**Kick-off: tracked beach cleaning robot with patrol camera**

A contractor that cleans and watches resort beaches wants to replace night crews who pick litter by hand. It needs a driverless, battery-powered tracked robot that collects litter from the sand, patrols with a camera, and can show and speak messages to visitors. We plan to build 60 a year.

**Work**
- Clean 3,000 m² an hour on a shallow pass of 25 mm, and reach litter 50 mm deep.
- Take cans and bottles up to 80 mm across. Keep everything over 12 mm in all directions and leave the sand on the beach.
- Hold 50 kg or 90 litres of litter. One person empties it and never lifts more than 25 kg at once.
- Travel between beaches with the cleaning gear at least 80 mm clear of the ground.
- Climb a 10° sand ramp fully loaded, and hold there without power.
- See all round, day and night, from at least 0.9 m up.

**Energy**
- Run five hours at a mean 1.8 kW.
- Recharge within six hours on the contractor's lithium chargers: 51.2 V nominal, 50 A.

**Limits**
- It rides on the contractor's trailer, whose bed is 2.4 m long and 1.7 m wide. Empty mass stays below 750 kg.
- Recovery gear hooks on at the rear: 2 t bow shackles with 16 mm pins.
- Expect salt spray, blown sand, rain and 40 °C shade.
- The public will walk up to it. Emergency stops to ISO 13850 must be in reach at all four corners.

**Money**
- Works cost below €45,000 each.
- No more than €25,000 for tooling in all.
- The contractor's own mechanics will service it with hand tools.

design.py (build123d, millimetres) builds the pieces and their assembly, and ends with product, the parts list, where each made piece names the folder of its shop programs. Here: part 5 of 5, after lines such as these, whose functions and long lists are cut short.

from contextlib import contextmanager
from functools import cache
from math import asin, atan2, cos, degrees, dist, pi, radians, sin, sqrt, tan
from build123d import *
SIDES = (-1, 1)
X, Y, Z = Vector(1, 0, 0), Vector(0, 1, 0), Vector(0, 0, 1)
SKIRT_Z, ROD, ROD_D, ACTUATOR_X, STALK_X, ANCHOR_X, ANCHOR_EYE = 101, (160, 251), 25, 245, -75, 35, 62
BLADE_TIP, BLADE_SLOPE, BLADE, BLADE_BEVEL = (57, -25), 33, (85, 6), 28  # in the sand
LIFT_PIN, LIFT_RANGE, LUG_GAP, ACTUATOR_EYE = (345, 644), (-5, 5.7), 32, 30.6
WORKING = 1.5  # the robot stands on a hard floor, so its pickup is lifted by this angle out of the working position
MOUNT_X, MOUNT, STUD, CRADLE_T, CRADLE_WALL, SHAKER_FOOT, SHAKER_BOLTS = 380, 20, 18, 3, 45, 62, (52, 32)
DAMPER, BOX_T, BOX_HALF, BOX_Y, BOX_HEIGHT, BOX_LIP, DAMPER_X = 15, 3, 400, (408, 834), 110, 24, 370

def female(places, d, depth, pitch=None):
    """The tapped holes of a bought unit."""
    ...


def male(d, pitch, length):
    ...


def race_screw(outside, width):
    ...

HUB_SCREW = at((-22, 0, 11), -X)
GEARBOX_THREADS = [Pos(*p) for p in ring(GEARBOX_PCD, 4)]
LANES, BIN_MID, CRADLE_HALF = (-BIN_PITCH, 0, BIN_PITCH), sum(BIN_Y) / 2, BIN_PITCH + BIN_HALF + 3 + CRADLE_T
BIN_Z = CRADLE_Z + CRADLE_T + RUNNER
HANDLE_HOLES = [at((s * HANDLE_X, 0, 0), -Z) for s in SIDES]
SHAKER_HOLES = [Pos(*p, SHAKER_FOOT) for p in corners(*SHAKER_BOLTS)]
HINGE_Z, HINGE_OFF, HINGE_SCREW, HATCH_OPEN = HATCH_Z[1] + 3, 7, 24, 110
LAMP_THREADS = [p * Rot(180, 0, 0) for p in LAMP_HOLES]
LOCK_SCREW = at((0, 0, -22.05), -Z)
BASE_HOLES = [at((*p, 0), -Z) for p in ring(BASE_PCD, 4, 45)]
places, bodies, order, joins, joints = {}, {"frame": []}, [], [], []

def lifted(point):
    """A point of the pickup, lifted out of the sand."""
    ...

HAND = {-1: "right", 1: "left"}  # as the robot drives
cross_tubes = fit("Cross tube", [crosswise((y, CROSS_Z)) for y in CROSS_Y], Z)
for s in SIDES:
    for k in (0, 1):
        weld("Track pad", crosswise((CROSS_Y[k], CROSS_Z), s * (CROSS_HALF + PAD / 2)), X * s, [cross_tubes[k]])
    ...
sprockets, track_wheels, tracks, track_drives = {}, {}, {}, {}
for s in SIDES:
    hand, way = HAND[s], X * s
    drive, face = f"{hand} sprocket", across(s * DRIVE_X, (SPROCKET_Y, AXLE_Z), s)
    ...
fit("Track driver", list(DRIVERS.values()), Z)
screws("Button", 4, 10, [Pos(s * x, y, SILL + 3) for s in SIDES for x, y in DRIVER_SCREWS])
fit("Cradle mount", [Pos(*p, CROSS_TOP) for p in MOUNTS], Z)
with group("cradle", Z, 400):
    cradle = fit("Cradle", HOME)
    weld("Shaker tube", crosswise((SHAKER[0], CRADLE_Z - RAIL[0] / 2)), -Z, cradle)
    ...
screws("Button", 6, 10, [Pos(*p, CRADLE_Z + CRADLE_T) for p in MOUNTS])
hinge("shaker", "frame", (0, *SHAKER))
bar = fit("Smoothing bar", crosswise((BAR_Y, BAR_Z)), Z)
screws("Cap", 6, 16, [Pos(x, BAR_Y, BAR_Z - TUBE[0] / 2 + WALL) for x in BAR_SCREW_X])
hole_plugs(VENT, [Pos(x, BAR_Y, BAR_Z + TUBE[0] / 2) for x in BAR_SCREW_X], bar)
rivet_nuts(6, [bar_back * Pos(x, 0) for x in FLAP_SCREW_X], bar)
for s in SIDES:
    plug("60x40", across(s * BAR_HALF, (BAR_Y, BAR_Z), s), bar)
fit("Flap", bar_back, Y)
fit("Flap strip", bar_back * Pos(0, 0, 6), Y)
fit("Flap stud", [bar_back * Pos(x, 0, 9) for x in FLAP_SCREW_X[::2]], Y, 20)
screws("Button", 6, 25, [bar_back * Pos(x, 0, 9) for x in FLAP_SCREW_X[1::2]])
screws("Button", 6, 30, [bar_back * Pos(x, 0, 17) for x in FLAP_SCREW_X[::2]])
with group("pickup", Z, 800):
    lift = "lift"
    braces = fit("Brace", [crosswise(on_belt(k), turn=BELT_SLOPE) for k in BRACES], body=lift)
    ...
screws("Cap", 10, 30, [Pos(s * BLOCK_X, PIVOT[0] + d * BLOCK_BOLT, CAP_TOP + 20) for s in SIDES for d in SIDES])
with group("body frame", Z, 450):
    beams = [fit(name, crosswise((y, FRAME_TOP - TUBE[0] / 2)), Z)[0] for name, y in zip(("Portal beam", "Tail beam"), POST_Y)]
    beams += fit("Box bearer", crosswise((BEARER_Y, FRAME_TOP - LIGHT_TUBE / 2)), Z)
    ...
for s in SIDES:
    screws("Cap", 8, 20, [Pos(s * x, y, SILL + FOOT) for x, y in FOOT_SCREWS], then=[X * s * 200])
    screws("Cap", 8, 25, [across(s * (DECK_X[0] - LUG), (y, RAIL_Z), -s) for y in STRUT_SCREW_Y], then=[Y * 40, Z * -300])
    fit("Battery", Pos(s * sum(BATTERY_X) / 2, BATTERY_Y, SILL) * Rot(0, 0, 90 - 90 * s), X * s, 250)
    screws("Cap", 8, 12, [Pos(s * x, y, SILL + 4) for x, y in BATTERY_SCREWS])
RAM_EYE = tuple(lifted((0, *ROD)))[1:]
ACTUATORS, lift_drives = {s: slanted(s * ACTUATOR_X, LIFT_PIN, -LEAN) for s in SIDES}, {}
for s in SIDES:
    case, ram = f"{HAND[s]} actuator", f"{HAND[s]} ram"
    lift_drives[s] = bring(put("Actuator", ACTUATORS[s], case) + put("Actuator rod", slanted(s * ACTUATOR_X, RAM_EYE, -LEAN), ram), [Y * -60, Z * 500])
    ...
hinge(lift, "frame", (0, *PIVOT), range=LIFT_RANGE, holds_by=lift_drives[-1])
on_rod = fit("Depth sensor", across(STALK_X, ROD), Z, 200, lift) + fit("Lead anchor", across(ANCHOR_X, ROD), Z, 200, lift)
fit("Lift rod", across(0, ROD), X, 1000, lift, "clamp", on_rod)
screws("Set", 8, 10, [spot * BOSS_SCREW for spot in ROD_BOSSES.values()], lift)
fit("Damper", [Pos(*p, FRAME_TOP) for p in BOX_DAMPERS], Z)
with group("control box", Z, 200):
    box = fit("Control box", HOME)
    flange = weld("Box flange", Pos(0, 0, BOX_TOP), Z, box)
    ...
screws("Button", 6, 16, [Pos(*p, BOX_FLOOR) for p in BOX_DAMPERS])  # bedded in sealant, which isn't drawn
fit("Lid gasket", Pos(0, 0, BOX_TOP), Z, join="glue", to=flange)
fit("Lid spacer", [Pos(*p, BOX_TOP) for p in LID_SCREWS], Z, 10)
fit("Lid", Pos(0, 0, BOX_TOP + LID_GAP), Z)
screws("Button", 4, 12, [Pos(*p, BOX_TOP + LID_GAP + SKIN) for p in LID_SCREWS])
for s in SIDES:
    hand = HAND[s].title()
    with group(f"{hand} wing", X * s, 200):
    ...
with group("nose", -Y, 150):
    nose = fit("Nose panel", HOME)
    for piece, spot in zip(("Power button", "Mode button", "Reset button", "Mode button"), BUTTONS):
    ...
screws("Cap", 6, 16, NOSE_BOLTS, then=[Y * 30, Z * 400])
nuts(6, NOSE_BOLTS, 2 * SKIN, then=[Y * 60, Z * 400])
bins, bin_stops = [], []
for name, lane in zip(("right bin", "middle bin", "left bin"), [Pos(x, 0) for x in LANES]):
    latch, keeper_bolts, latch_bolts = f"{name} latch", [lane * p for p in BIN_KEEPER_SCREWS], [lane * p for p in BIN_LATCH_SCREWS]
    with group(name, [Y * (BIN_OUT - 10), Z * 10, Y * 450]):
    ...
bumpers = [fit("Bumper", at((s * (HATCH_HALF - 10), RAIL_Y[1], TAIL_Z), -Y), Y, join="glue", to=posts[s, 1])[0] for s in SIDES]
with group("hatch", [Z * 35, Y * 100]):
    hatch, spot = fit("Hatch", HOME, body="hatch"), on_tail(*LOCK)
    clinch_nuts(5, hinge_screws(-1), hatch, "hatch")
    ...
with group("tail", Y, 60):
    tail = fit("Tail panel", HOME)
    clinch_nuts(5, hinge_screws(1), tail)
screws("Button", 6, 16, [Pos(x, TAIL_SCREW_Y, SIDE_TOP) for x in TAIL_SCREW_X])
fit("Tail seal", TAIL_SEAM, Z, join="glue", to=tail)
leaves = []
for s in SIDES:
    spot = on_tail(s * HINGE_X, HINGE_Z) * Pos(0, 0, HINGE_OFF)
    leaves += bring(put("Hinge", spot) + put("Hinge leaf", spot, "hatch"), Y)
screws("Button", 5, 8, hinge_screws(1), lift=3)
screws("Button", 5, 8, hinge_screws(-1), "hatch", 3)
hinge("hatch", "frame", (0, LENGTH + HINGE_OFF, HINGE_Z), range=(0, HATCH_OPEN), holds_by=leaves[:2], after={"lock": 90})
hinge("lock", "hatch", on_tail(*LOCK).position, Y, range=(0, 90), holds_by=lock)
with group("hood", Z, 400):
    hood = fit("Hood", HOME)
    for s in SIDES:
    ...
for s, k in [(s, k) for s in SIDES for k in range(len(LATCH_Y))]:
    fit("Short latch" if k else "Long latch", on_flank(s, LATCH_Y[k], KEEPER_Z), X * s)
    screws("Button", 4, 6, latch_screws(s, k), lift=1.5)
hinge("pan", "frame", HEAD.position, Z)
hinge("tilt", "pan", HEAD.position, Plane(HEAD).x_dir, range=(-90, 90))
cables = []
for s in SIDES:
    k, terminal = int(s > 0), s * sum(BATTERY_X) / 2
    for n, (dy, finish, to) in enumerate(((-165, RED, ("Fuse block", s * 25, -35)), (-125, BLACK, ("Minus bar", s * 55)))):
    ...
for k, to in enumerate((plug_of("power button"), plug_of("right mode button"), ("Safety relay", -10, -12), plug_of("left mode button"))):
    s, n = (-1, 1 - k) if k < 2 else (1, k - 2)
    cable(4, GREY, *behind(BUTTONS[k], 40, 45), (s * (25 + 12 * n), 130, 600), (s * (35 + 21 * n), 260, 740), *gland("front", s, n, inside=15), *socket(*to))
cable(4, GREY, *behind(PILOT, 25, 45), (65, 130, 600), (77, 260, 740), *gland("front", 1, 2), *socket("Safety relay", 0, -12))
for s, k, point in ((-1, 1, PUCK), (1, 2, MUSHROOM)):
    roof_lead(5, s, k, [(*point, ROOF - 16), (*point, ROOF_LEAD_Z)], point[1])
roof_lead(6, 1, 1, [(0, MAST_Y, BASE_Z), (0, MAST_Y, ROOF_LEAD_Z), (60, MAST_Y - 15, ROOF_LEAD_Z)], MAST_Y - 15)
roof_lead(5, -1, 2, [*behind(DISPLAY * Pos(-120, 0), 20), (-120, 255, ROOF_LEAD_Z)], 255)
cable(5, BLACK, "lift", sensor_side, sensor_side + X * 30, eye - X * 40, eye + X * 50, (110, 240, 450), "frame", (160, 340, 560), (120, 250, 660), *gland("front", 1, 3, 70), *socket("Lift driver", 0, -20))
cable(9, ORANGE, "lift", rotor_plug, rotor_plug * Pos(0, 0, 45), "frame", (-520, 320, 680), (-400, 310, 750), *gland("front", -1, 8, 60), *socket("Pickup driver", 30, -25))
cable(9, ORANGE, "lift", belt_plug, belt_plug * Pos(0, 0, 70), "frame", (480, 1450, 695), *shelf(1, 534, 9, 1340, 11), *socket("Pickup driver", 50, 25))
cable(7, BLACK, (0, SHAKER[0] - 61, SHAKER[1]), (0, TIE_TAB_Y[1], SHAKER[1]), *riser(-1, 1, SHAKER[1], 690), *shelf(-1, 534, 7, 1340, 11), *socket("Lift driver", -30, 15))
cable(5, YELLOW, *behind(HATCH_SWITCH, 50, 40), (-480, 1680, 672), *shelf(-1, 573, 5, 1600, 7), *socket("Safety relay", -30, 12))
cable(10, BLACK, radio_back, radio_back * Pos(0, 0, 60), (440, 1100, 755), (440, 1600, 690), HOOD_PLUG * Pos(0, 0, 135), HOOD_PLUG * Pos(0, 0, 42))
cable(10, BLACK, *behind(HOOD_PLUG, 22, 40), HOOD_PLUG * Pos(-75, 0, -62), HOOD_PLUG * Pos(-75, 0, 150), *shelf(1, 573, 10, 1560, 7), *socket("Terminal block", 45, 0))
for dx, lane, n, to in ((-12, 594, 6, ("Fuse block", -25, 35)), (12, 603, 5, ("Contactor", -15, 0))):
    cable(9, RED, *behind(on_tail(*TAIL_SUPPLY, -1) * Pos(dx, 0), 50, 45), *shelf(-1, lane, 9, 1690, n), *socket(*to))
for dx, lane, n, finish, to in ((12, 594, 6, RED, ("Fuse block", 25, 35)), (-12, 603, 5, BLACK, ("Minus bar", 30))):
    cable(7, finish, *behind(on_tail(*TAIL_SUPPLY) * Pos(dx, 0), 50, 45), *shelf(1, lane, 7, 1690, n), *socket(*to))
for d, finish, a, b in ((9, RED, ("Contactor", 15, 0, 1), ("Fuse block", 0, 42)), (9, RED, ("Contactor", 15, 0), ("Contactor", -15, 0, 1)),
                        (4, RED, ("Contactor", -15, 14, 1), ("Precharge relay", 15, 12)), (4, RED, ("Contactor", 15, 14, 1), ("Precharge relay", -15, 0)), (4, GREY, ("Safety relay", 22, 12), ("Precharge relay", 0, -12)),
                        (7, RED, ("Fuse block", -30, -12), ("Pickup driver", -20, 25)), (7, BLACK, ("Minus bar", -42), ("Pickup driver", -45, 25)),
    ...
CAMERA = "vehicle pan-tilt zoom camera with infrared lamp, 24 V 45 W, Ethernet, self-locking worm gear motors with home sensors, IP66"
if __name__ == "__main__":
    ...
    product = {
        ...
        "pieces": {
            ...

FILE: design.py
            "Comb": {"folder": "comb", "material": "rubber NR", "finish": "black rubber"},
            "Comb strip": {"folder": "comb_strip", "material": "stainless steel 304", "finish": "stainless steel"},
            "Head shaft": {"folder": "head_shaft", "material": "stainless steel 304", "finish": "stainless steel"},
            "Foot shaft": {"folder": "foot_shaft", "material": "stainless steel 304", "finish": "stainless steel"},
            "Trunnion": {"folder": "trunnion", "material": "stainless steel 304", "finish": "stainless steel"},
            "Pivot bush": {"folder": "pivot_bush", "material": "acetal (POM)", "finish": "white plastic"},
            "Pivot block": {"folder": "pivot_block", "material": "mild steel S235", "finish": "black paint"},
            "Motor adapter": {"folder": "motor_adapter", "material": "stainless steel 304", "finish": "stainless steel"},
            "Nose band": {"folder": "nose_band", "material": "stainless steel 304", "finish": "#e4eaf0 paint"},
            "Nose cheek": {"folder": "nose_cheek", "material": "stainless steel 304", "finish": "#e4eaf0 paint"},
            "Cover band": {"folder": "cover_band", "material": "stainless steel 304", "finish": "black paint"},
            "Cover plate": {"folder": "cover_plate", "material": "stainless steel 304", "finish": "black paint"},
            "Case gasket": {"folder": "case_gasket", "material": "foam", "finish": "black rubber"},
            "Cover spacer": {"folder": "cover_spacer", "material": "stainless steel 304", "finish": "stainless steel"},
            "Rod boss": {"folder": "rod_boss", "material": "mild steel S235", "finish": "#b9bcbc paint"},
            "Lift rod": {"folder": "lift_rod", "material": "alloy steel 42CrMo4", "finish": "chrome"},
            "Cradle": {"folder": "cradle", "material": "stainless steel 304", "finish": "stainless steel"},
            "Shaker tube": {"folder": "shaker_tube", "material": "stainless steel 304", "finish": "stainless steel"},
            "Bin pin": {"folder": "bin_pin", "material": "stainless steel 304", "finish": "stainless steel"},
            "Runner": {"folder": "runner", "material": "acetal (POM)", "finish": "white plastic"},
            "Divider": {"folder": "divider", "material": "acetal (POM)", "finish": "white plastic"},
            "Threshold": {"folder": "threshold", "material": "acetal (POM)", "finish": "white plastic"},
            "Bin": {"folder": "bin", "material": "stainless steel 304", "finish": "stainless steel"},
            "Carrying bar": {"folder": "carrying_bar", "material": "stainless steel 304", "finish": "stainless steel"},
            "Bin stop": {"folder": "bin_stop", "material": "stainless steel 304", "finish": "stainless steel"},
            "Nose panel": {"folder": "nose_panel", "material": "aluminium 5052-H32", "finish": "#e4eaf0 paint"},
            "Right wing": {"folder": "right_wing", "material": "aluminium 5052-H32", "finish": "#e4eaf0 paint"},
            "Right flank": {"folder": "right_flank", "material": "aluminium 5052-H32", "finish": "#e4eaf0 paint"},
            "Right cheek": {"folder": "right_cheek", "material": "aluminium 5052-H32", "finish": "#e4eaf0 paint"},
            "Left wing": {"folder": "left_wing", "material": "aluminium 5052-H32", "finish": "#e4eaf0 paint"},
            "Left flank": {"folder": "left_flank", "material": "aluminium 5052-H32", "finish": "#e4eaf0 paint"},
            "Left cheek": {"folder": "left_cheek", "material": "aluminium 5052-H32", "finish": "#e4eaf0 paint"},
            "Tail panel": {"folder": "tail_panel", "material": "aluminium 5052-H32", "finish": "#e4eaf0 paint"},
            "Hatch": {"folder": "hatch", "material": "aluminium 5052-H32", "finish": "#e4eaf0 paint"},
            "Hood": {"folder": "hood", "material": "aluminium 5052-H32", "finish": "#e4eaf0 paint"},
            "Side seat": {"folder": "side_seat", "material": "aluminium 5052-H32", "finish": "#e4eaf0 paint"},
            "Corner seat": {"folder": "corner_seat", "material": "aluminium 5052-H32", "finish": "#e4eaf0 paint"},
            "Nose seat": {"folder": "nose_seat", "material": "aluminium 5052-H32", "finish": "#e4eaf0 paint"},
            "Tail seat": {"folder": "tail_seat", "material": "aluminium 5052-H32", "finish": "#e4eaf0 paint"},
            "Roof bow": {"folder": "roof_bow", "material": "aluminium 5052-H32", "finish": "#e4eaf0 paint"},
            "Display boss": {"folder": "display_boss", "material": "aluminium 6061-T6", "finish": "#e4eaf0 paint"},
            "Window": {"folder": "window", "material": "acrylic", "finish": "#1b2f58 plastic"},
            "Window tape": {"folder": "window_tape", "material": "foam", "finish": "black rubber"},
            "Side seal": {"folder": "side_seal", "material": "foam", "finish": "black rubber"},
            "Corner seal": {"folder": "corner_seal", "material": "foam", "finish": "black rubber"},
            "Nose seal": {"folder": "nose_seal", "material": "foam", "finish": "black rubber"},
            "Tail seal": {"folder": "tail_seal", "material": "foam", "finish": "black rubber"},
            "Control box": {"folder": "control_box", "material": "aluminium 5052-H32", "finish": "aluminium"},
            "Box flange": {"folder": "box_flange", "material": "aluminium 5052-H32", "finish": "aluminium"},
            "Chassis plate": {"folder": "chassis_plate", "material": "aluminium 5052-H32", "finish": "aluminium"},
            "Lid": {"folder": "lid", "material": "aluminium 5052-H32", "finish": "aluminium"},
            "Lid gasket": {"folder": "lid_gasket", "material": "foam", "finish": "black rubber"},
            "Control board": {"folder": "control_board", "material": "FR4", "finish": "green"},
            "Mast plate": {"folder": "mast_plate", "material": "aluminium 5052-H32", "finish": "black paint"},
            "Track": {"bought": "rubber track 180 x 60 x 43, steel cord", "finish": "#26272c rubber", "material": "rubber NR", "grams": 19000},
            "Track gearmotor": {"bought": "track gear motor 48 V 2 kW 3000 rpm, planetary reducer 36:1, encoder, 15 N m brake with hand release, IP67", "finish": "black paint", "grams": 21500},
            "Track gearmotor output": {"bought": "track gear motor 48 V 2 kW 3000 rpm, planetary reducer 36:1, encoder, 15 N m brake with hand release, IP67", "finish": "steel", "grams": 750},
            "Bearing 6205 inner": {"bought": "BEARING 6205", "finish": "steel"},
            "Bearing 6205 outer": {"bought": "BEARING 6205", "finish": "steel"},
            "Bearing 6208 inner": {"bought": "sealed ball bearing 6208-2RS, 40 x 80 x 18", "finish": "steel", "grams": 130},
            "Bearing 6208 outer": {"bought": "sealed ball bearing 6208-2RS, 40 x 80 x 18", "finish": "steel", "grams": 240},
            "Rivet nut M6": {"bought": "knurled blind rivet nut M6, flush head, stainless", "finish": "stainless steel", "material": "stainless steel 304", "threads": female([Pos(0, 0, -5)], 6, 9), "set": True},
            "Rivet nut M8": {"bought": "knurled blind rivet nut M8, flush head, stainless", "finish": "stainless steel", "material": "stainless steel 304", "threads": female([Pos(0, 0, -5)], 8, 11), "set": True},
            "Clinch nut M4": {"bought": "CLINCH M4", "finish": "stainless steel"},
            "Clinch nut M5": {"bought": "CLINCH M5", "finish": "stainless steel"},
            "Washer M6": {"bought": "ISO7089 M6", "finish": "stainless steel", "material": "stainless steel 316"},
            "Washer M8": {"bought": "ISO7089 M8", "finish": "stainless steel", "material": "stainless steel 316"},
            "Washer M10": {"bought": "ISO7089 M10", "finish": "stainless steel", "material": "stainless steel 316"},
            "Washer M12": {"bought": "ISO7089 M12", "finish": "stainless steel", "material": "stainless steel 316"},
            "Jack nut": {"bought": "ISO4035 M10", "finish": "stainless steel", "material": "stainless steel 316"},
            "Tube plug 60x40": {"bought": "ribbed plug for tube 60 x 40 x 3", "finish": "black plastic", "material": "LDPE"},
            "Tube plug 100x40": {"bought": "ribbed plug for tube 100 x 40 x 3", "finish": "black plastic", "material": "LDPE"},
            "Tube plug 25x25": {"bought": "ribbed plug for tube 25 x 25 x 3", "finish": "black plastic", "material": "LDPE"},
            "Hole plug 9": {"bought": "ribbed sealing plug for a 9 mm hole", "finish": "black rubber", "material": "rubber EPDM"},
            "Hole plug 12": {"bought": "ribbed sealing plug for a 12 mm hole", "finish": "black rubber", "material": "rubber EPDM"},
            "Hatch switch": {"bought": "inductive safety switch M18, 24 V, 8 mm range on aluminium, IP67", "finish": "stainless steel", "grams": 60, "threads": male(18, 1, 50)},
            "Hood switch": {"bought": "inductive safety switch M18, 24 V, 5 mm range on aluminium, IP67", "finish": "stainless steel", "grams": 60, "threads": male(18, 1, 50)},
            "Ground sensor": {"bought": "laser distance sensor M18, 24 V, 1 m, class 1, CAN, IP67", "finish": "stainless steel", "grams": 70, "threads": male(18, 1, 50)},
            "Hood plug": {"bought": "keyed bayonet plug with panel socket M18, 16 ways, 5 A, IP67", "finish": "black plastic", "grams": 60, "threads": male(18, 1, 22)},
            "Lip seal": {"bought": "lip seal 50 x 80 x 10 with dust lip", "finish": "black rubber", "material": "rubber NBR", "grams": 45},
            "Wheel seal": {"bought": "lip seal 32 x 52 x 7 with dust lip and stainless spring", "finish": "black rubber", "material": "rubber NBR", "grams": 16},
            "Circlip": {"bought": "circlip DIN 472 80 x 2.5", "finish": "blackened steel", "material": "spring steel", "flexible": True},
            "Key 10x8x50": {"bought": "parallel key DIN 6885 A 10 x 8 x 50", "finish": "steel", "material": "steel C45"},
            "Key 12x8x50": {"bought": "parallel key DIN 6885 A 12 x 8 x 50", "finish": "steel", "material": "steel C45"},
            "Key 8x7x40": {"bought": "parallel key DIN 6885 A 8 x 7 x 40", "finish": "steel", "material": "stainless steel 304"},
            "Key 8x7x20": {"bought": "parallel key DIN 6885 A 8 x 7 x 20", "finish": "steel", "material": "stainless steel 304"},
            "Cradle mount": {"bought": "rubber mount 25 x 20, 40 Shore, M6 male-female", "finish": "black rubber", "material": "rubber NR", "grams": 26, "threads": male(6, 1, STUD) + female([Pos(0, 0, MOUNT)], 6, 8)},
            "Damper": {"bought": "rubber mount 25 x 15, 55 Shore, M6 male-female", "finish": "black rubber", "material": "rubber NR", "grams": 23, "threads": male(6, 1, STUD) + female([Pos(0, 0, DAMPER)], 6, 8)},
            "Bin latch": {"bought": "adjustable over-centre draw latch with safety catch, 1500 N, stainless", "finish": "stainless steel", "grams": 30},
            "Bin latch lever": {"bought": "adjustable over-centre draw latch with safety catch, 1500 N, stainless", "finish": "stainless steel", "grams": 40},
            "Vibration motor": {"bought": "vibration motor 48 V DC 150 W 3000 rpm, weights set to 1 kN, IP66", "finish": "#2f5f9f paint", "grams": 5000, "threads": female(SHAKER_HOLES, 8, 16)},
            "Vibration motor cap": {"bought": "vibration motor 48 V DC 150 W 3000 rpm, weights set to 1 kN, IP66", "finish": "#2f5f9f paint", "grams": 160},
            "Vibration motor rotor": {"bought": "vibration motor 48 V DC 150 W 3000 rpm, weights set to 1 kN, IP66", "finish": "steel", "grams": 1500},
            "Head bearing outer": {"bought": "sealed insert bearing 25 x 52 with set screw", "finish": "steel", "grams": 90},
            "Head bearing inner": {"bought": "sealed insert bearing 25 x 52 with set screw", "finish": "steel", "grams": 90, "threads": female([race_screw(37, 27)], 6, 6)},
            "Foot bearing": {"bought": "flange bearing unit UCF205, triple sealed", "finish": "black paint", "grams": 680},
            "Foot bearing inner": {"bought": "flange bearing unit UCF205, triple sealed", "finish": "steel", "grams": 120, "threads": female([race_screw(37, 34)], 6, 6)},
            "Rotor bearing": {"bought": "two-bolt flange bearing unit UCFL206, holes for M10, triple sealed", "finish": "black paint", "grams": 720},
            "Rotor bearing inner": {"bought": "two-bolt flange bearing unit UCFL206, holes for M10, triple sealed", "finish": "steel", "grams": 180, "threads": female([race_screw(42, 38)], 6, 6)},

            "Belt sprocket": {"bought": "sprocket 10B, 25 teeth, bore 25, stainless", "finish": "stainless steel", "grams": 1000},
            "Chain sprocket": {"bought": "sprocket 08B, 18 teeth, bore 25 with keyway, C45 with hardened teeth, zinc plated", "finish": "zinc steel", "grams": 360, "threads": female([HUB_SCREW], 6, 9.5)},
            "Chain": {"bought": "roller chain 08B, 62 links, hardened steel, zinc-nickel plated, 18 kN", "finish": "zinc steel", "grams": 570},
            "Sieve belt": {"bought": "chain-edged rod sieve belt 800 wide, 15.875 pitch, 144 links, 16 polyurethane flights, stainless", "finish": "stainless steel", "grams": 30000},
            "Brush strip": {"bought": "strip brush 760 long, 40 mm nylon bristles, in an angled aluminium holder", "finish": "black plastic", "grams": 300},
            "Skirt": {"bought": "steel-cored edge clip for 2 mm sheet with a 28 mm rubber lip, 940 long", "finish": "#2c2d31 rubber", "material": "rubber EPDM", "grams": 160},
            "Spring pin": {"bought": "spring pin ISO 8752 6 x 44, stainless", "finish": "stainless steel", "grams": 6},
            "Belt gearmotor": {"bought": "belt gear motor 48 V 500 W 3000 rpm, right-angle reducer 40:1, Hall sensors, IP66", "finish": "black paint", "grams": 7000},
            "Belt gearmotor output": {"bought": "belt gear motor 48 V 500 W 3000 rpm, right-angle reducer 40:1, Hall sensors, IP66", "finish": "steel", "grams": 500},
            "Rotor gearmotor": {"bought": "rotor gear motor 48 V 750 W 3000 rpm, right-angle reducer 15:1, Hall sensors, IP66", "finish": "black paint", "grams": 7800, "threads": female(GEARBOX_THREADS, 8, 14)},
            "Rotor gearmotor output": {"bought": "rotor gear motor 48 V 750 W 3000 rpm, right-angle reducer 15:1, Hall sensors, IP66", "finish": "steel", "grams": 1100},
            "Actuator": {"bought": "linear actuator 48 V 150 W 2500 N, stroke 150, self-locking, potentiometer, adjustable end switches, hand crank socket, IP66", "finish": "#2b2d31 paint", "grams": 3800},
            "Actuator rod": {"bought": "linear actuator 48 V 150 W 2500 N, stroke 150, self-locking, potentiometer, adjustable end switches, hand crank socket, IP66", "finish": "stainless steel", "grams": 700},
            "Depth sensor": {"bought": "tilt sensor 24 V CAN IP69 on a clamp stalk", "finish": "stainless steel", "grams": 320},
            "Lead anchor": {"bought": "rubber stand-off cable clip for a 25 mm rod", "finish": "#2c2d31 rubber", "material": "rubber EPDM", "grams": 110},
            "Battery": {"bought": "LiFePO4 battery pack 51.2 V 100 Ah with BMS, thermistors and fuse, IP67", "finish": "#30343a paint", "grams": 46000},
            "Computer": {"bought": "fanless computer 24 V 40 W", "finish": "black paint", "grams": 1600},
            "Radio unit": {"bought": "RTK receiver, inertial unit, router and remote-control receiver with two-channel radio stop, 24 V 10 W, IP67", "finish": "#3d4650 paint", "grams": 500},
            "Pickup driver": {"bought": "two-channel brushless motor driver 48 V 2 x 40 A, CAN", "finish": "aluminium", "grams": 900},
            "Lift driver": {"bought": "three-channel DC motor driver 48 V 3 x 10 A, CAN", "finish": "aluminium", "grams": 300},
            "Safety relay": {"bought": "two-channel safety relay 24 V with manual reset", "finish": "#e2c018 plastic", "grams": 300},
            "Converter": {"bought": "DC-DC converter 48 V to 24 V 300 W, fused outputs", "finish": "aluminium", "grams": 900},
            "Minus bar": {"bought": "covered bus bar 250 A", "finish": "black plastic", "grams": 350},
            "Fuse block": {"bought": "covered fuse block 80 V: main fuse 150 A and six branch fuses", "finish": "#b0241c plastic", "grams": 600},
            "Contactor": {"bought": "sealed DC contactor 200 A, coil 24 V", "finish": "black plastic", "grams": 450},
            "Precharge relay": {"bought": "precharge relay 80 V 10 A with 22 ohm resistor and 1.5 s on-delay contact, coil 24 V", "finish": "black plastic", "grams": 120},
            "Terminal block": {"bought": "covered terminal block, 32 ways, with Ethernet coupler", "finish": "grey plastic", "grams": 200},
            "Track driver": {"bought": "servo driver 48 V 50 A, 100 A peak, CAN, safe torque off, brake output, cooled through its base, IP67", "finish": "aluminium", "grams": 1100},
            "Cooler": {"bought": "anodised heat sink 160 x 150 x 40, 0.3 K/W, with fan 24 V 4 W, IP68", "finish": "black anodised aluminium", "grams": 850},
            "Cable entry": {"bought": "cable entry plate, 12 membrane glands with strain relief, IP66", "finish": "black plastic", "material": "PA6", "grams": 70},
            "Breather": {"bought": "pressure-equalising membrane vent M16 x 1.5 with O-ring, IP67", "finish": "black plastic", "material": "PA6", "grams": 5, "threads": male(16, 1.5, 10)},
            "Standoff": {"bought": "STANDOFF M3x12"},
            "Lid spacer": {"bought": "spacer washer 4.3 x 8 x 2, stainless", "finish": "stainless steel", "material": "stainless steel 304"},
            "Headlight": {"bought": "LED headlight 160 mm with light ring, 24 V 30 W, IP67", "finish": "#34373c paint", "grams": 700, "threads": female(LAMP_THREADS, 4, 9)},
            "Headlight ring": {"bought": "LED headlight 160 mm with light ring, 24 V 30 W, IP67", "finish": "white plastic", "grams": 15},
            "Headlight indicator": {"bought": "LED headlight 160 mm with light ring, 24 V 30 W, IP67", "finish": "#ecd040 plastic", "grams": 10},
            "Headlight reflector": {"bought": "LED headlight 160 mm with light ring, 24 V 30 W, IP67", "finish": "chrome", "grams": 30},
            "Headlight lens": {"bought": "LED headlight 160 mm with light ring, 24 V 30 W, IP67", "finish": "#ffffff plastic", "grams": 40},
            "Ultrasonic sensor": {"bought": "ultrasonic sensor M50, 24 V, 4 m, IP67", "finish": "#16181f plastic", "grams": 120, "threads": male(50, 1.5, 32)},
            "Stop button": {"bought": "emergency stop button 22 mm, 40 mm head, two NC contacts, IP67", "finish": "#e0c62c plastic", "grams": 50, "threads": male(22, 1, 55)},
            "Stop button head": {"bought": "emergency stop button 22 mm, 40 mm head, two NC contacts, IP67", "finish": "#c0281e plastic", "grams": 15},
            "Power button": {"bought": "power push button 22 mm, 24 V, IP67", "finish": "#c0281e plastic", "grams": 35, "threads": male(22, 1, 40)},
            "Mode button": {"bought": "mode push button 22 mm, 24 V, IP67", "finish": "#33455e plastic", "grams": 35, "threads": male(22, 1, 40)},
            "Reset button": {"bought": "reset push button 22 mm, 24 V, IP67", "finish": "stainless steel", "grams": 35, "threads": male(22, 1, 40)},
            "Pilot lamp": {"bought": "LED pilot lamp 8 mm, 24 V 0.3 W, IP67", "finish": "#33455e plastic", "grams": 6, "threads": male(8, 0.75, 25)},
            "Isolator": {"bought": "battery isolator switch 60 V 250 A, IP67", "finish": "#c0281e plastic", "grams": 300, "threads": male(50, 1.5, 50)},
            "Charge socket": {"bought": "keyed charging socket 60 V 80 A with cap, IP67", "finish": "black plastic", "grams": 180, "threads": male(50, 1.5, 50)},
            "Lock nut M8": {"bought": "lock nut M8 x 0.75", "finish": "stainless steel", "material": "stainless steel 304", "threads": female([Pos(0, 0, 5)], 8, 5, 0.75)},
            "Lock nut M16": {"bought": "lock nut M16 x 1.5", "finish": "stainless steel", "material": "stainless steel 304", "threads": female([Pos(0, 0, 5)], 16, 5, 1.5)},
            "Lock nut M18": {"bought": "lock nut M18 x 1", "finish": "stainless steel", "material": "stainless steel 304", "threads": female([Pos(0, 0, 5)], 18, 5, 1)},
            "Lock nut M19": {"bought": "lock nut M19 x 1", "finish": "stainless steel", "material": "stainless steel 304", "threads": female([Pos(0, 0, 5)], 19, 5, 1)},
            "Lock nut M22": {"bought": "lock nut M22 x 1", "finish": "stainless steel", "material": "stainless steel 304", "threads": female([Pos(0, 0, 5)], 22, 5, 1)},
            "Lock nut M50": {"bought": "lock nut M50 x 1.5", "finish": "stainless steel", "material": "stainless steel 304", "threads": female([Pos(0, 0, 5)], 50, 5, 1.5)},
            "Speaker": {"bought": "marine horn speaker 100 mm with voice module, 24 V 20 W, IP65", "finish": "#d6d9dc plastic", "grams": 350},
            "Cone antenna": {"bought": "RTK satellite antenna, cone radome, M16 stud", "finish": "#e4eaf0 plastic", "grams": 220, "threads": male(16, 1.5, 16)},
            "Mushroom antenna": {"bought": "mobile data antenna, M16 stud", "finish": "#1b1c22 plastic", "grams": 200, "threads": male(16, 1.5, 16)},
            "Puck antenna": {"bought": "remote-control antenna, M16 stud", "finish": "#1b1c22 plastic", "grams": 60, "threads": male(16, 1.5, 16)},
            "Grommet": {"bought": "grommet 16 x 6", "finish": "black rubber", "material": "rubber EPDM", "grams": 2},
            "Split grommet": {"bought": "split grommet 26 x 20", "finish": "black rubber", "material": "rubber EPDM", "grams": 3},
            "Shaker grommet": {"bought": "split grommet 26 x 7", "finish": "black rubber", "material": "rubber EPDM", "grams": 5},
            "Tie mount": {"bought": "cable tie mount for M4", "finish": "black plastic", "material": "PA6"},
            "Display": {"bought": "LED matrix display 520 x 96, 24 V 20 W", "finish": "black plastic", "grams": 1100},
            "Keeper": {"bought": "latch keeper, stainless", "finish": "#5d6369 paint", "grams": 6},
            "Long latch": {"bought": "over-centre draw latch 80, stainless", "finish": "#5d6369 paint", "grams": 55},
            "Short latch": {"bought": "over-centre draw latch 45, stainless", "finish": "#5d6369 paint", "grams": 30},
            "Hinge": {"bought": "torque hinge 50 x 66, 3 N m, stop at 110 degrees", "finish": "stainless steel", "grams": 60},
            "Hinge leaf": {"bought": "torque hinge 50 x 66, 3 N m, stop at 110 degrees", "finish": "stainless steel", "grams": 45},
            "Cam lock": {"bought": "quarter-turn cam lock with wing knob and detent, M19", "finish": "chrome", "grams": 40, "threads": male(19, 1, 19)},
            "Cam lock knob": {"bought": "quarter-turn cam lock with wing knob and detent, M19", "finish": "chrome", "grams": 35, "threads": female([LOCK_SCREW], 5, 10)},
            "Lock tongue": {"bought": "flat cam 35 mm for a cam lock", "finish": "stainless steel", "material": "stainless steel 304"},
            "Bumper": {"bought": "FOOT 10x3"},
            "Bin handle": {"bought": "bow handle 120, M6", "finish": "black plastic", "material": "PA6-GF30", "grams": 45, "threads": female(HANDLE_HOLES, 6, 12)},
            "Hatch handle": {"bought": "door pull 120, M6", "finish": "black plastic", "material": "PA6-GF30", "grams": 45, "threads": female(HANDLE_HOLES, 6, 12)},
            "Hood handle": {"bought": "folding chest handle 120 x 80, 500 N, stainless", "finish": "#e4eaf0 paint", "grams": 220},
            "Hood pin": {"bought": "tapered locating pin 6 with hexagon collar and M6 thread, stainless", "finish": "stainless steel", "material": "stainless steel 316", "threads": male(6, 1, 16)},
            "Camera base": {"bought": CAMERA, "finish": "#b4bfc6 paint", "grams": 1900, "threads": female(BASE_HOLES, 6, 14)},
            "Camera head": {"bought": CAMERA, "finish": "#b4bfc6 paint", "grams": 2200},
            "Tilt shaft": {"bought": CAMERA, "finish": "stainless steel", "grams": 250},
            "Right pod": {"bought": CAMERA, "finish": "#b4bfc6 paint", "grams": 600},
            "Left pod": {"bought": CAMERA, "finish": "#b4bfc6 paint", "grams": 600},
            "Camera bezel": {"bought": CAMERA, "finish": "#b4bfc6 paint", "grams": 110},
            "Lamp bezel": {"bought": CAMERA, "finish": "#b4bfc6 paint", "grams": 60},
            "Zoom camera": {"bought": CAMERA, "finish": "#15171c plastic", "grams": 280},
            "Infrared lamp": {"bought": CAMERA, "finish": "aluminium", "grams": 200},
            "Camera glass": {"bought": CAMERA, "finish": "clear", "grams": 15},
            "Lamp glass": {"bought": CAMERA, "finish": "clear", "grams": 30},
            "Camera screw": {"bought": CAMERA, "finish": "stainless steel", "grams": 1},
            "Button screw M4x6": {"bought": "ISO7380 M4x6", "finish": "stainless steel", "material": "stainless steel 316"},
            "Button screw M4x8": {"bought": "ISO7380 M4x8", "finish": "stainless steel", "material": "stainless steel 316"},
            "Button screw M4x10": {"bought": "ISO7380 M4x10", "finish": "stainless steel", "material": "stainless steel 316"},
            "Button screw M4x12": {"bought": "ISO7380 M4x12", "finish": "stainless steel", "material": "stainless steel 316"},
            "Button screw M5x8": {"bought": "ISO7380 M5x8", "finish": "stainless steel", "material": "stainless steel 316"},
            "Button screw M5x16": {"bought": "ISO7380 M5x16", "finish": "stainless steel", "material": "stainless steel 316"},
            "Button screw M6x10": {"bought": "ISO7380 M6x10", "finish": "stainless steel", "material": "stainless steel 316"},
            "Button screw M6x12": {"bought": "ISO7380 M6x12", "finish": "stainless steel", "material": "stainless steel 316"},
            "Button screw M6x16": {"bought": "ISO7380 M6x16", "finish": "stainless steel", "material": "stainless steel 316"},
            "Button screw M6x25": {"bought": "ISO7380 M6x25", "finish": "stainless steel", "material": "stainless steel 316"},
            "Button screw M6x30": {"bought": "ISO7380 M6x30", "finish": "stainless steel", "material": "stainless steel 316"},
            "Cap screw M3x6": {"bought": "ISO4762 M3x6", "finish": "stainless steel", "material": "stainless steel 316"},
            "Cap screw M4x10": {"bought": "ISO4762 M4x10", "finish": "stainless steel", "material": "stainless steel 316"},
            "Cap screw M6x10": {"bought": "ISO4762 M6x10", "finish": "stainless steel", "material": "stainless steel 316"},
            "Cap screw M6x16": {"bought": "ISO4762 M6x16", "finish": "stainless steel", "material": "stainless steel 316"},
            "Cap screw M6x20": {"bought": "ISO4762 M6x20", "finish": "stainless steel", "material": "stainless steel 316"},
            "Cap screw M6x45": {"bought": "ISO4762 M6x45", "finish": "stainless steel", "material": "stainless steel 316"},
            "Cap screw M6x80": {"bought": "ISO4762 M6x80", "finish": "stainless steel", "material": "stainless steel 316"},
            "Cap screw M8x12": {"bought": "ISO4762 M8x12", "finish": "stainless steel", "material": "stainless steel 316"},
            "Cap screw M8x16": {"bought": "ISO4762 M8x16", "finish": "stainless steel", "material": "stainless steel 316"},
            "Cap screw M8x20": {"bought": "ISO4762 M8x20", "finish": "stainless steel", "material": "stainless steel 316"},
            "Cap screw M8x25": {"bought": "ISO4762 M8x25", "finish": "stainless steel", "material": "stainless steel 316"},
            "Cap screw M8x30": {"bought": "ISO4762 M8x30", "finish": "stainless steel", "material": "stainless steel 316"},
            "Cap screw M8x100": {"bought": "ISO4762 M8x100", "finish": "stainless steel", "material": "stainless steel 316"},
            "Cap screw M10x25": {"bought": "ISO4762 M10x25", "finish": "stainless steel", "material": "stainless steel 316"},
            "Cap screw M10x30": {"bought": "ISO4762 M10x30", "finish": "stainless steel", "material": "stainless steel 316"},
            "Cap screw M10x35": {"bought": "ISO4762 M10x35", "finish": "stainless steel", "material": "stainless steel 316"},
            "Cap screw M12x25": {"bought": "ISO4762 M12x25", "finish": "stainless steel", "material": "stainless steel 316"},
            "Cap screw M12x30": {"bought": "ISO4762 M12x30", "finish": "stainless steel", "material": "stainless steel 316"},
            "Cap screw M12x65": {"bought": "ISO4762 M12x65", "finish": "stainless steel", "material": "stainless steel 316"},
            "Flush screw M5x20": {"bought": "ISO10642 M5x20", "finish": "stainless steel", "material": "stainless steel 316"},
            "Flush screw M5x30": {"bought": "ISO10642 M5x30", "finish": "stainless steel", "material": "stainless steel 316"},
            "Flush screw M6x16": {"bought": "ISO10642 M6x16", "finish": "stainless steel", "material": "stainless steel 316"},
            "Nut M4": {"bought": "ISO10511 M4", "finish": "stainless steel", "material": "stainless steel 316"},
            "Nut M5": {"bought": "ISO7040 M5", "finish": "stainless steel", "material": "stainless steel 316"},
            "Nut M6": {"bought": "ISO7040 M6", "finish": "stainless steel", "material": "stainless steel 316"},
            "Nut M10": {"bought": "ISO7040 M10", "finish": "stainless steel", "material": "stainless steel 316"},
            "Nut M12": {"bought": "ISO7040 M12", "finish": "stainless steel", "material": "stainless steel 316"},
            "Set screw M6x6": {"bought": "ISO4026 M6x6", "finish": "stainless steel", "material": "stainless steel 316"},
            "Set screw M6x8": {"bought": "ISO4026 M6x8", "finish": "stainless steel", "material": "stainless steel 316"},
            "Set screw M8x10": {"bought": "ISO4026 M8x10", "finish": "stainless steel", "material": "stainless steel 316"},
            "Set screw M10x60": {"bought": "ISO4026 M10x60", "finish": "stainless steel", "material": "stainless steel 316"},
            "Set screw M10x80": {"bought": "ISO4026 M10x80", "finish": "stainless steel", "material": "stainless steel 316"},
        },
        "bodies": bodies,
        "joins": joins,
        "joints": joints,
        "stops": [{"joint": "hatch", "at": 0, "between": hatch + bumpers[:1]}, {"joint": "hatch", "at": HATCH_OPEN, "between": leaves[:2]}, *bin_stops],
        "loops": [{"between": [f"{HAND[s]} ram", "lift"], "at": (s * ACTUATOR_X, *RAM_EYE), "axis": X} for s in SIDES],
        # Rollers and idlers are turned by the track's inner face, without teeth
        "couples": [*[{"follows": name, "drive": f"{HAND[s]} sprocket", "between": wheel + sprockets[s], "belt": tracks[s][0]} for (s, name), wheel in track_wheels.items()],
                    {"follows": "rotor motor", "drive": "rotor", "between": chain_wheels, "belt": chain[0]},
                    *[{"follows": "belt foot", "drive": "belt", "between": pair, "belt": sieve_belt[0]} for pair in zip(belt_wheels["belt foot"], belt_wheels["belt"])]],
        "rolls": {"along": -Y, "wheels": [[f"{HAND[s]} sprocket", *sprockets[s]] for s in SIDES]},
        # Only the track motors have brakes; actuators and camera drives hold by a screw or worm that locks itself
        "drives": [*[{"joint": f"{HAND[s]} sprocket", "by": track_drives[s], "rated": 215, "peak": 450, "speed": 500, "brake": True} for s in SIDES],
                   *[{"joint": f"{HAND[s]} ram", "by": lift_drives[s], "rated": 2500, "peak": 3000, "speed": 15, "brake": True} for s in SIDES],
                   {"joint": "rotor motor", "by": rotor_drive, "rated": 32, "peak": 70, "speed": 1200},
                   {"joint": "belt", "by": belt_drive, "rated": 40, "peak": 70, "speed": 450},
                   {"joint": "shaker", "by": shaker[:2], "rated": 0.47, "peak": 1, "speed": 18000},
                   {"joint": "pan", "by": pan_drive, "rated": 3, "peak": 4, "speed": 60, "brake": True},
                   {"joint": "tilt", "by": tilt_drive, "rated": 3, "peak": 4, "speed": 40, "brake": True}],
        "tools": [{"on": "Blade-1", "at": lifted((0, *BLADE_TIP)), "payload_kg": 30}, *[{"on": basket, "at": (x, BIN_MID, BIN_Z), "payload_kg": 17} for basket, x in zip(bins, LANES)]],
        "carries": [{"on": bins, "newtons": 500}],
        "digs": [f"{piece}-{k + 1}" for piece in ("Blade", "Blade carrier", "Flush screw M6x16", "Comb", "End plate", "Motor end plate", "Web") for k in range(len(places[piece]))],
        "cables": cables,
        "order": order,
        "show": [{"light": True, "seconds": 0.3},
                 {"move": {"lift": LIFT_RANGE[0], "pan": 70}, "seconds": 1.1},
                 {"move": {"lift": WORKING, "pan": 10, "tilt": 30, "rotor": 360, "belt": -240}, "seconds": 1.2},
                 {"move": {"roll": 900, "rotor": 1800, "belt": -1080, "shaker": 3600, "pan": -60, "tilt": -20}, "seconds": 2.8, "steady": True},
                 {"move": {"lift": LIFT_RANGE[0], "pan": 0, "tilt": 0}, "seconds": 1}],
        "spec": {"grams": 675000, "volts": 51.2, "watts": 1800, "run_hours": 5},
    }
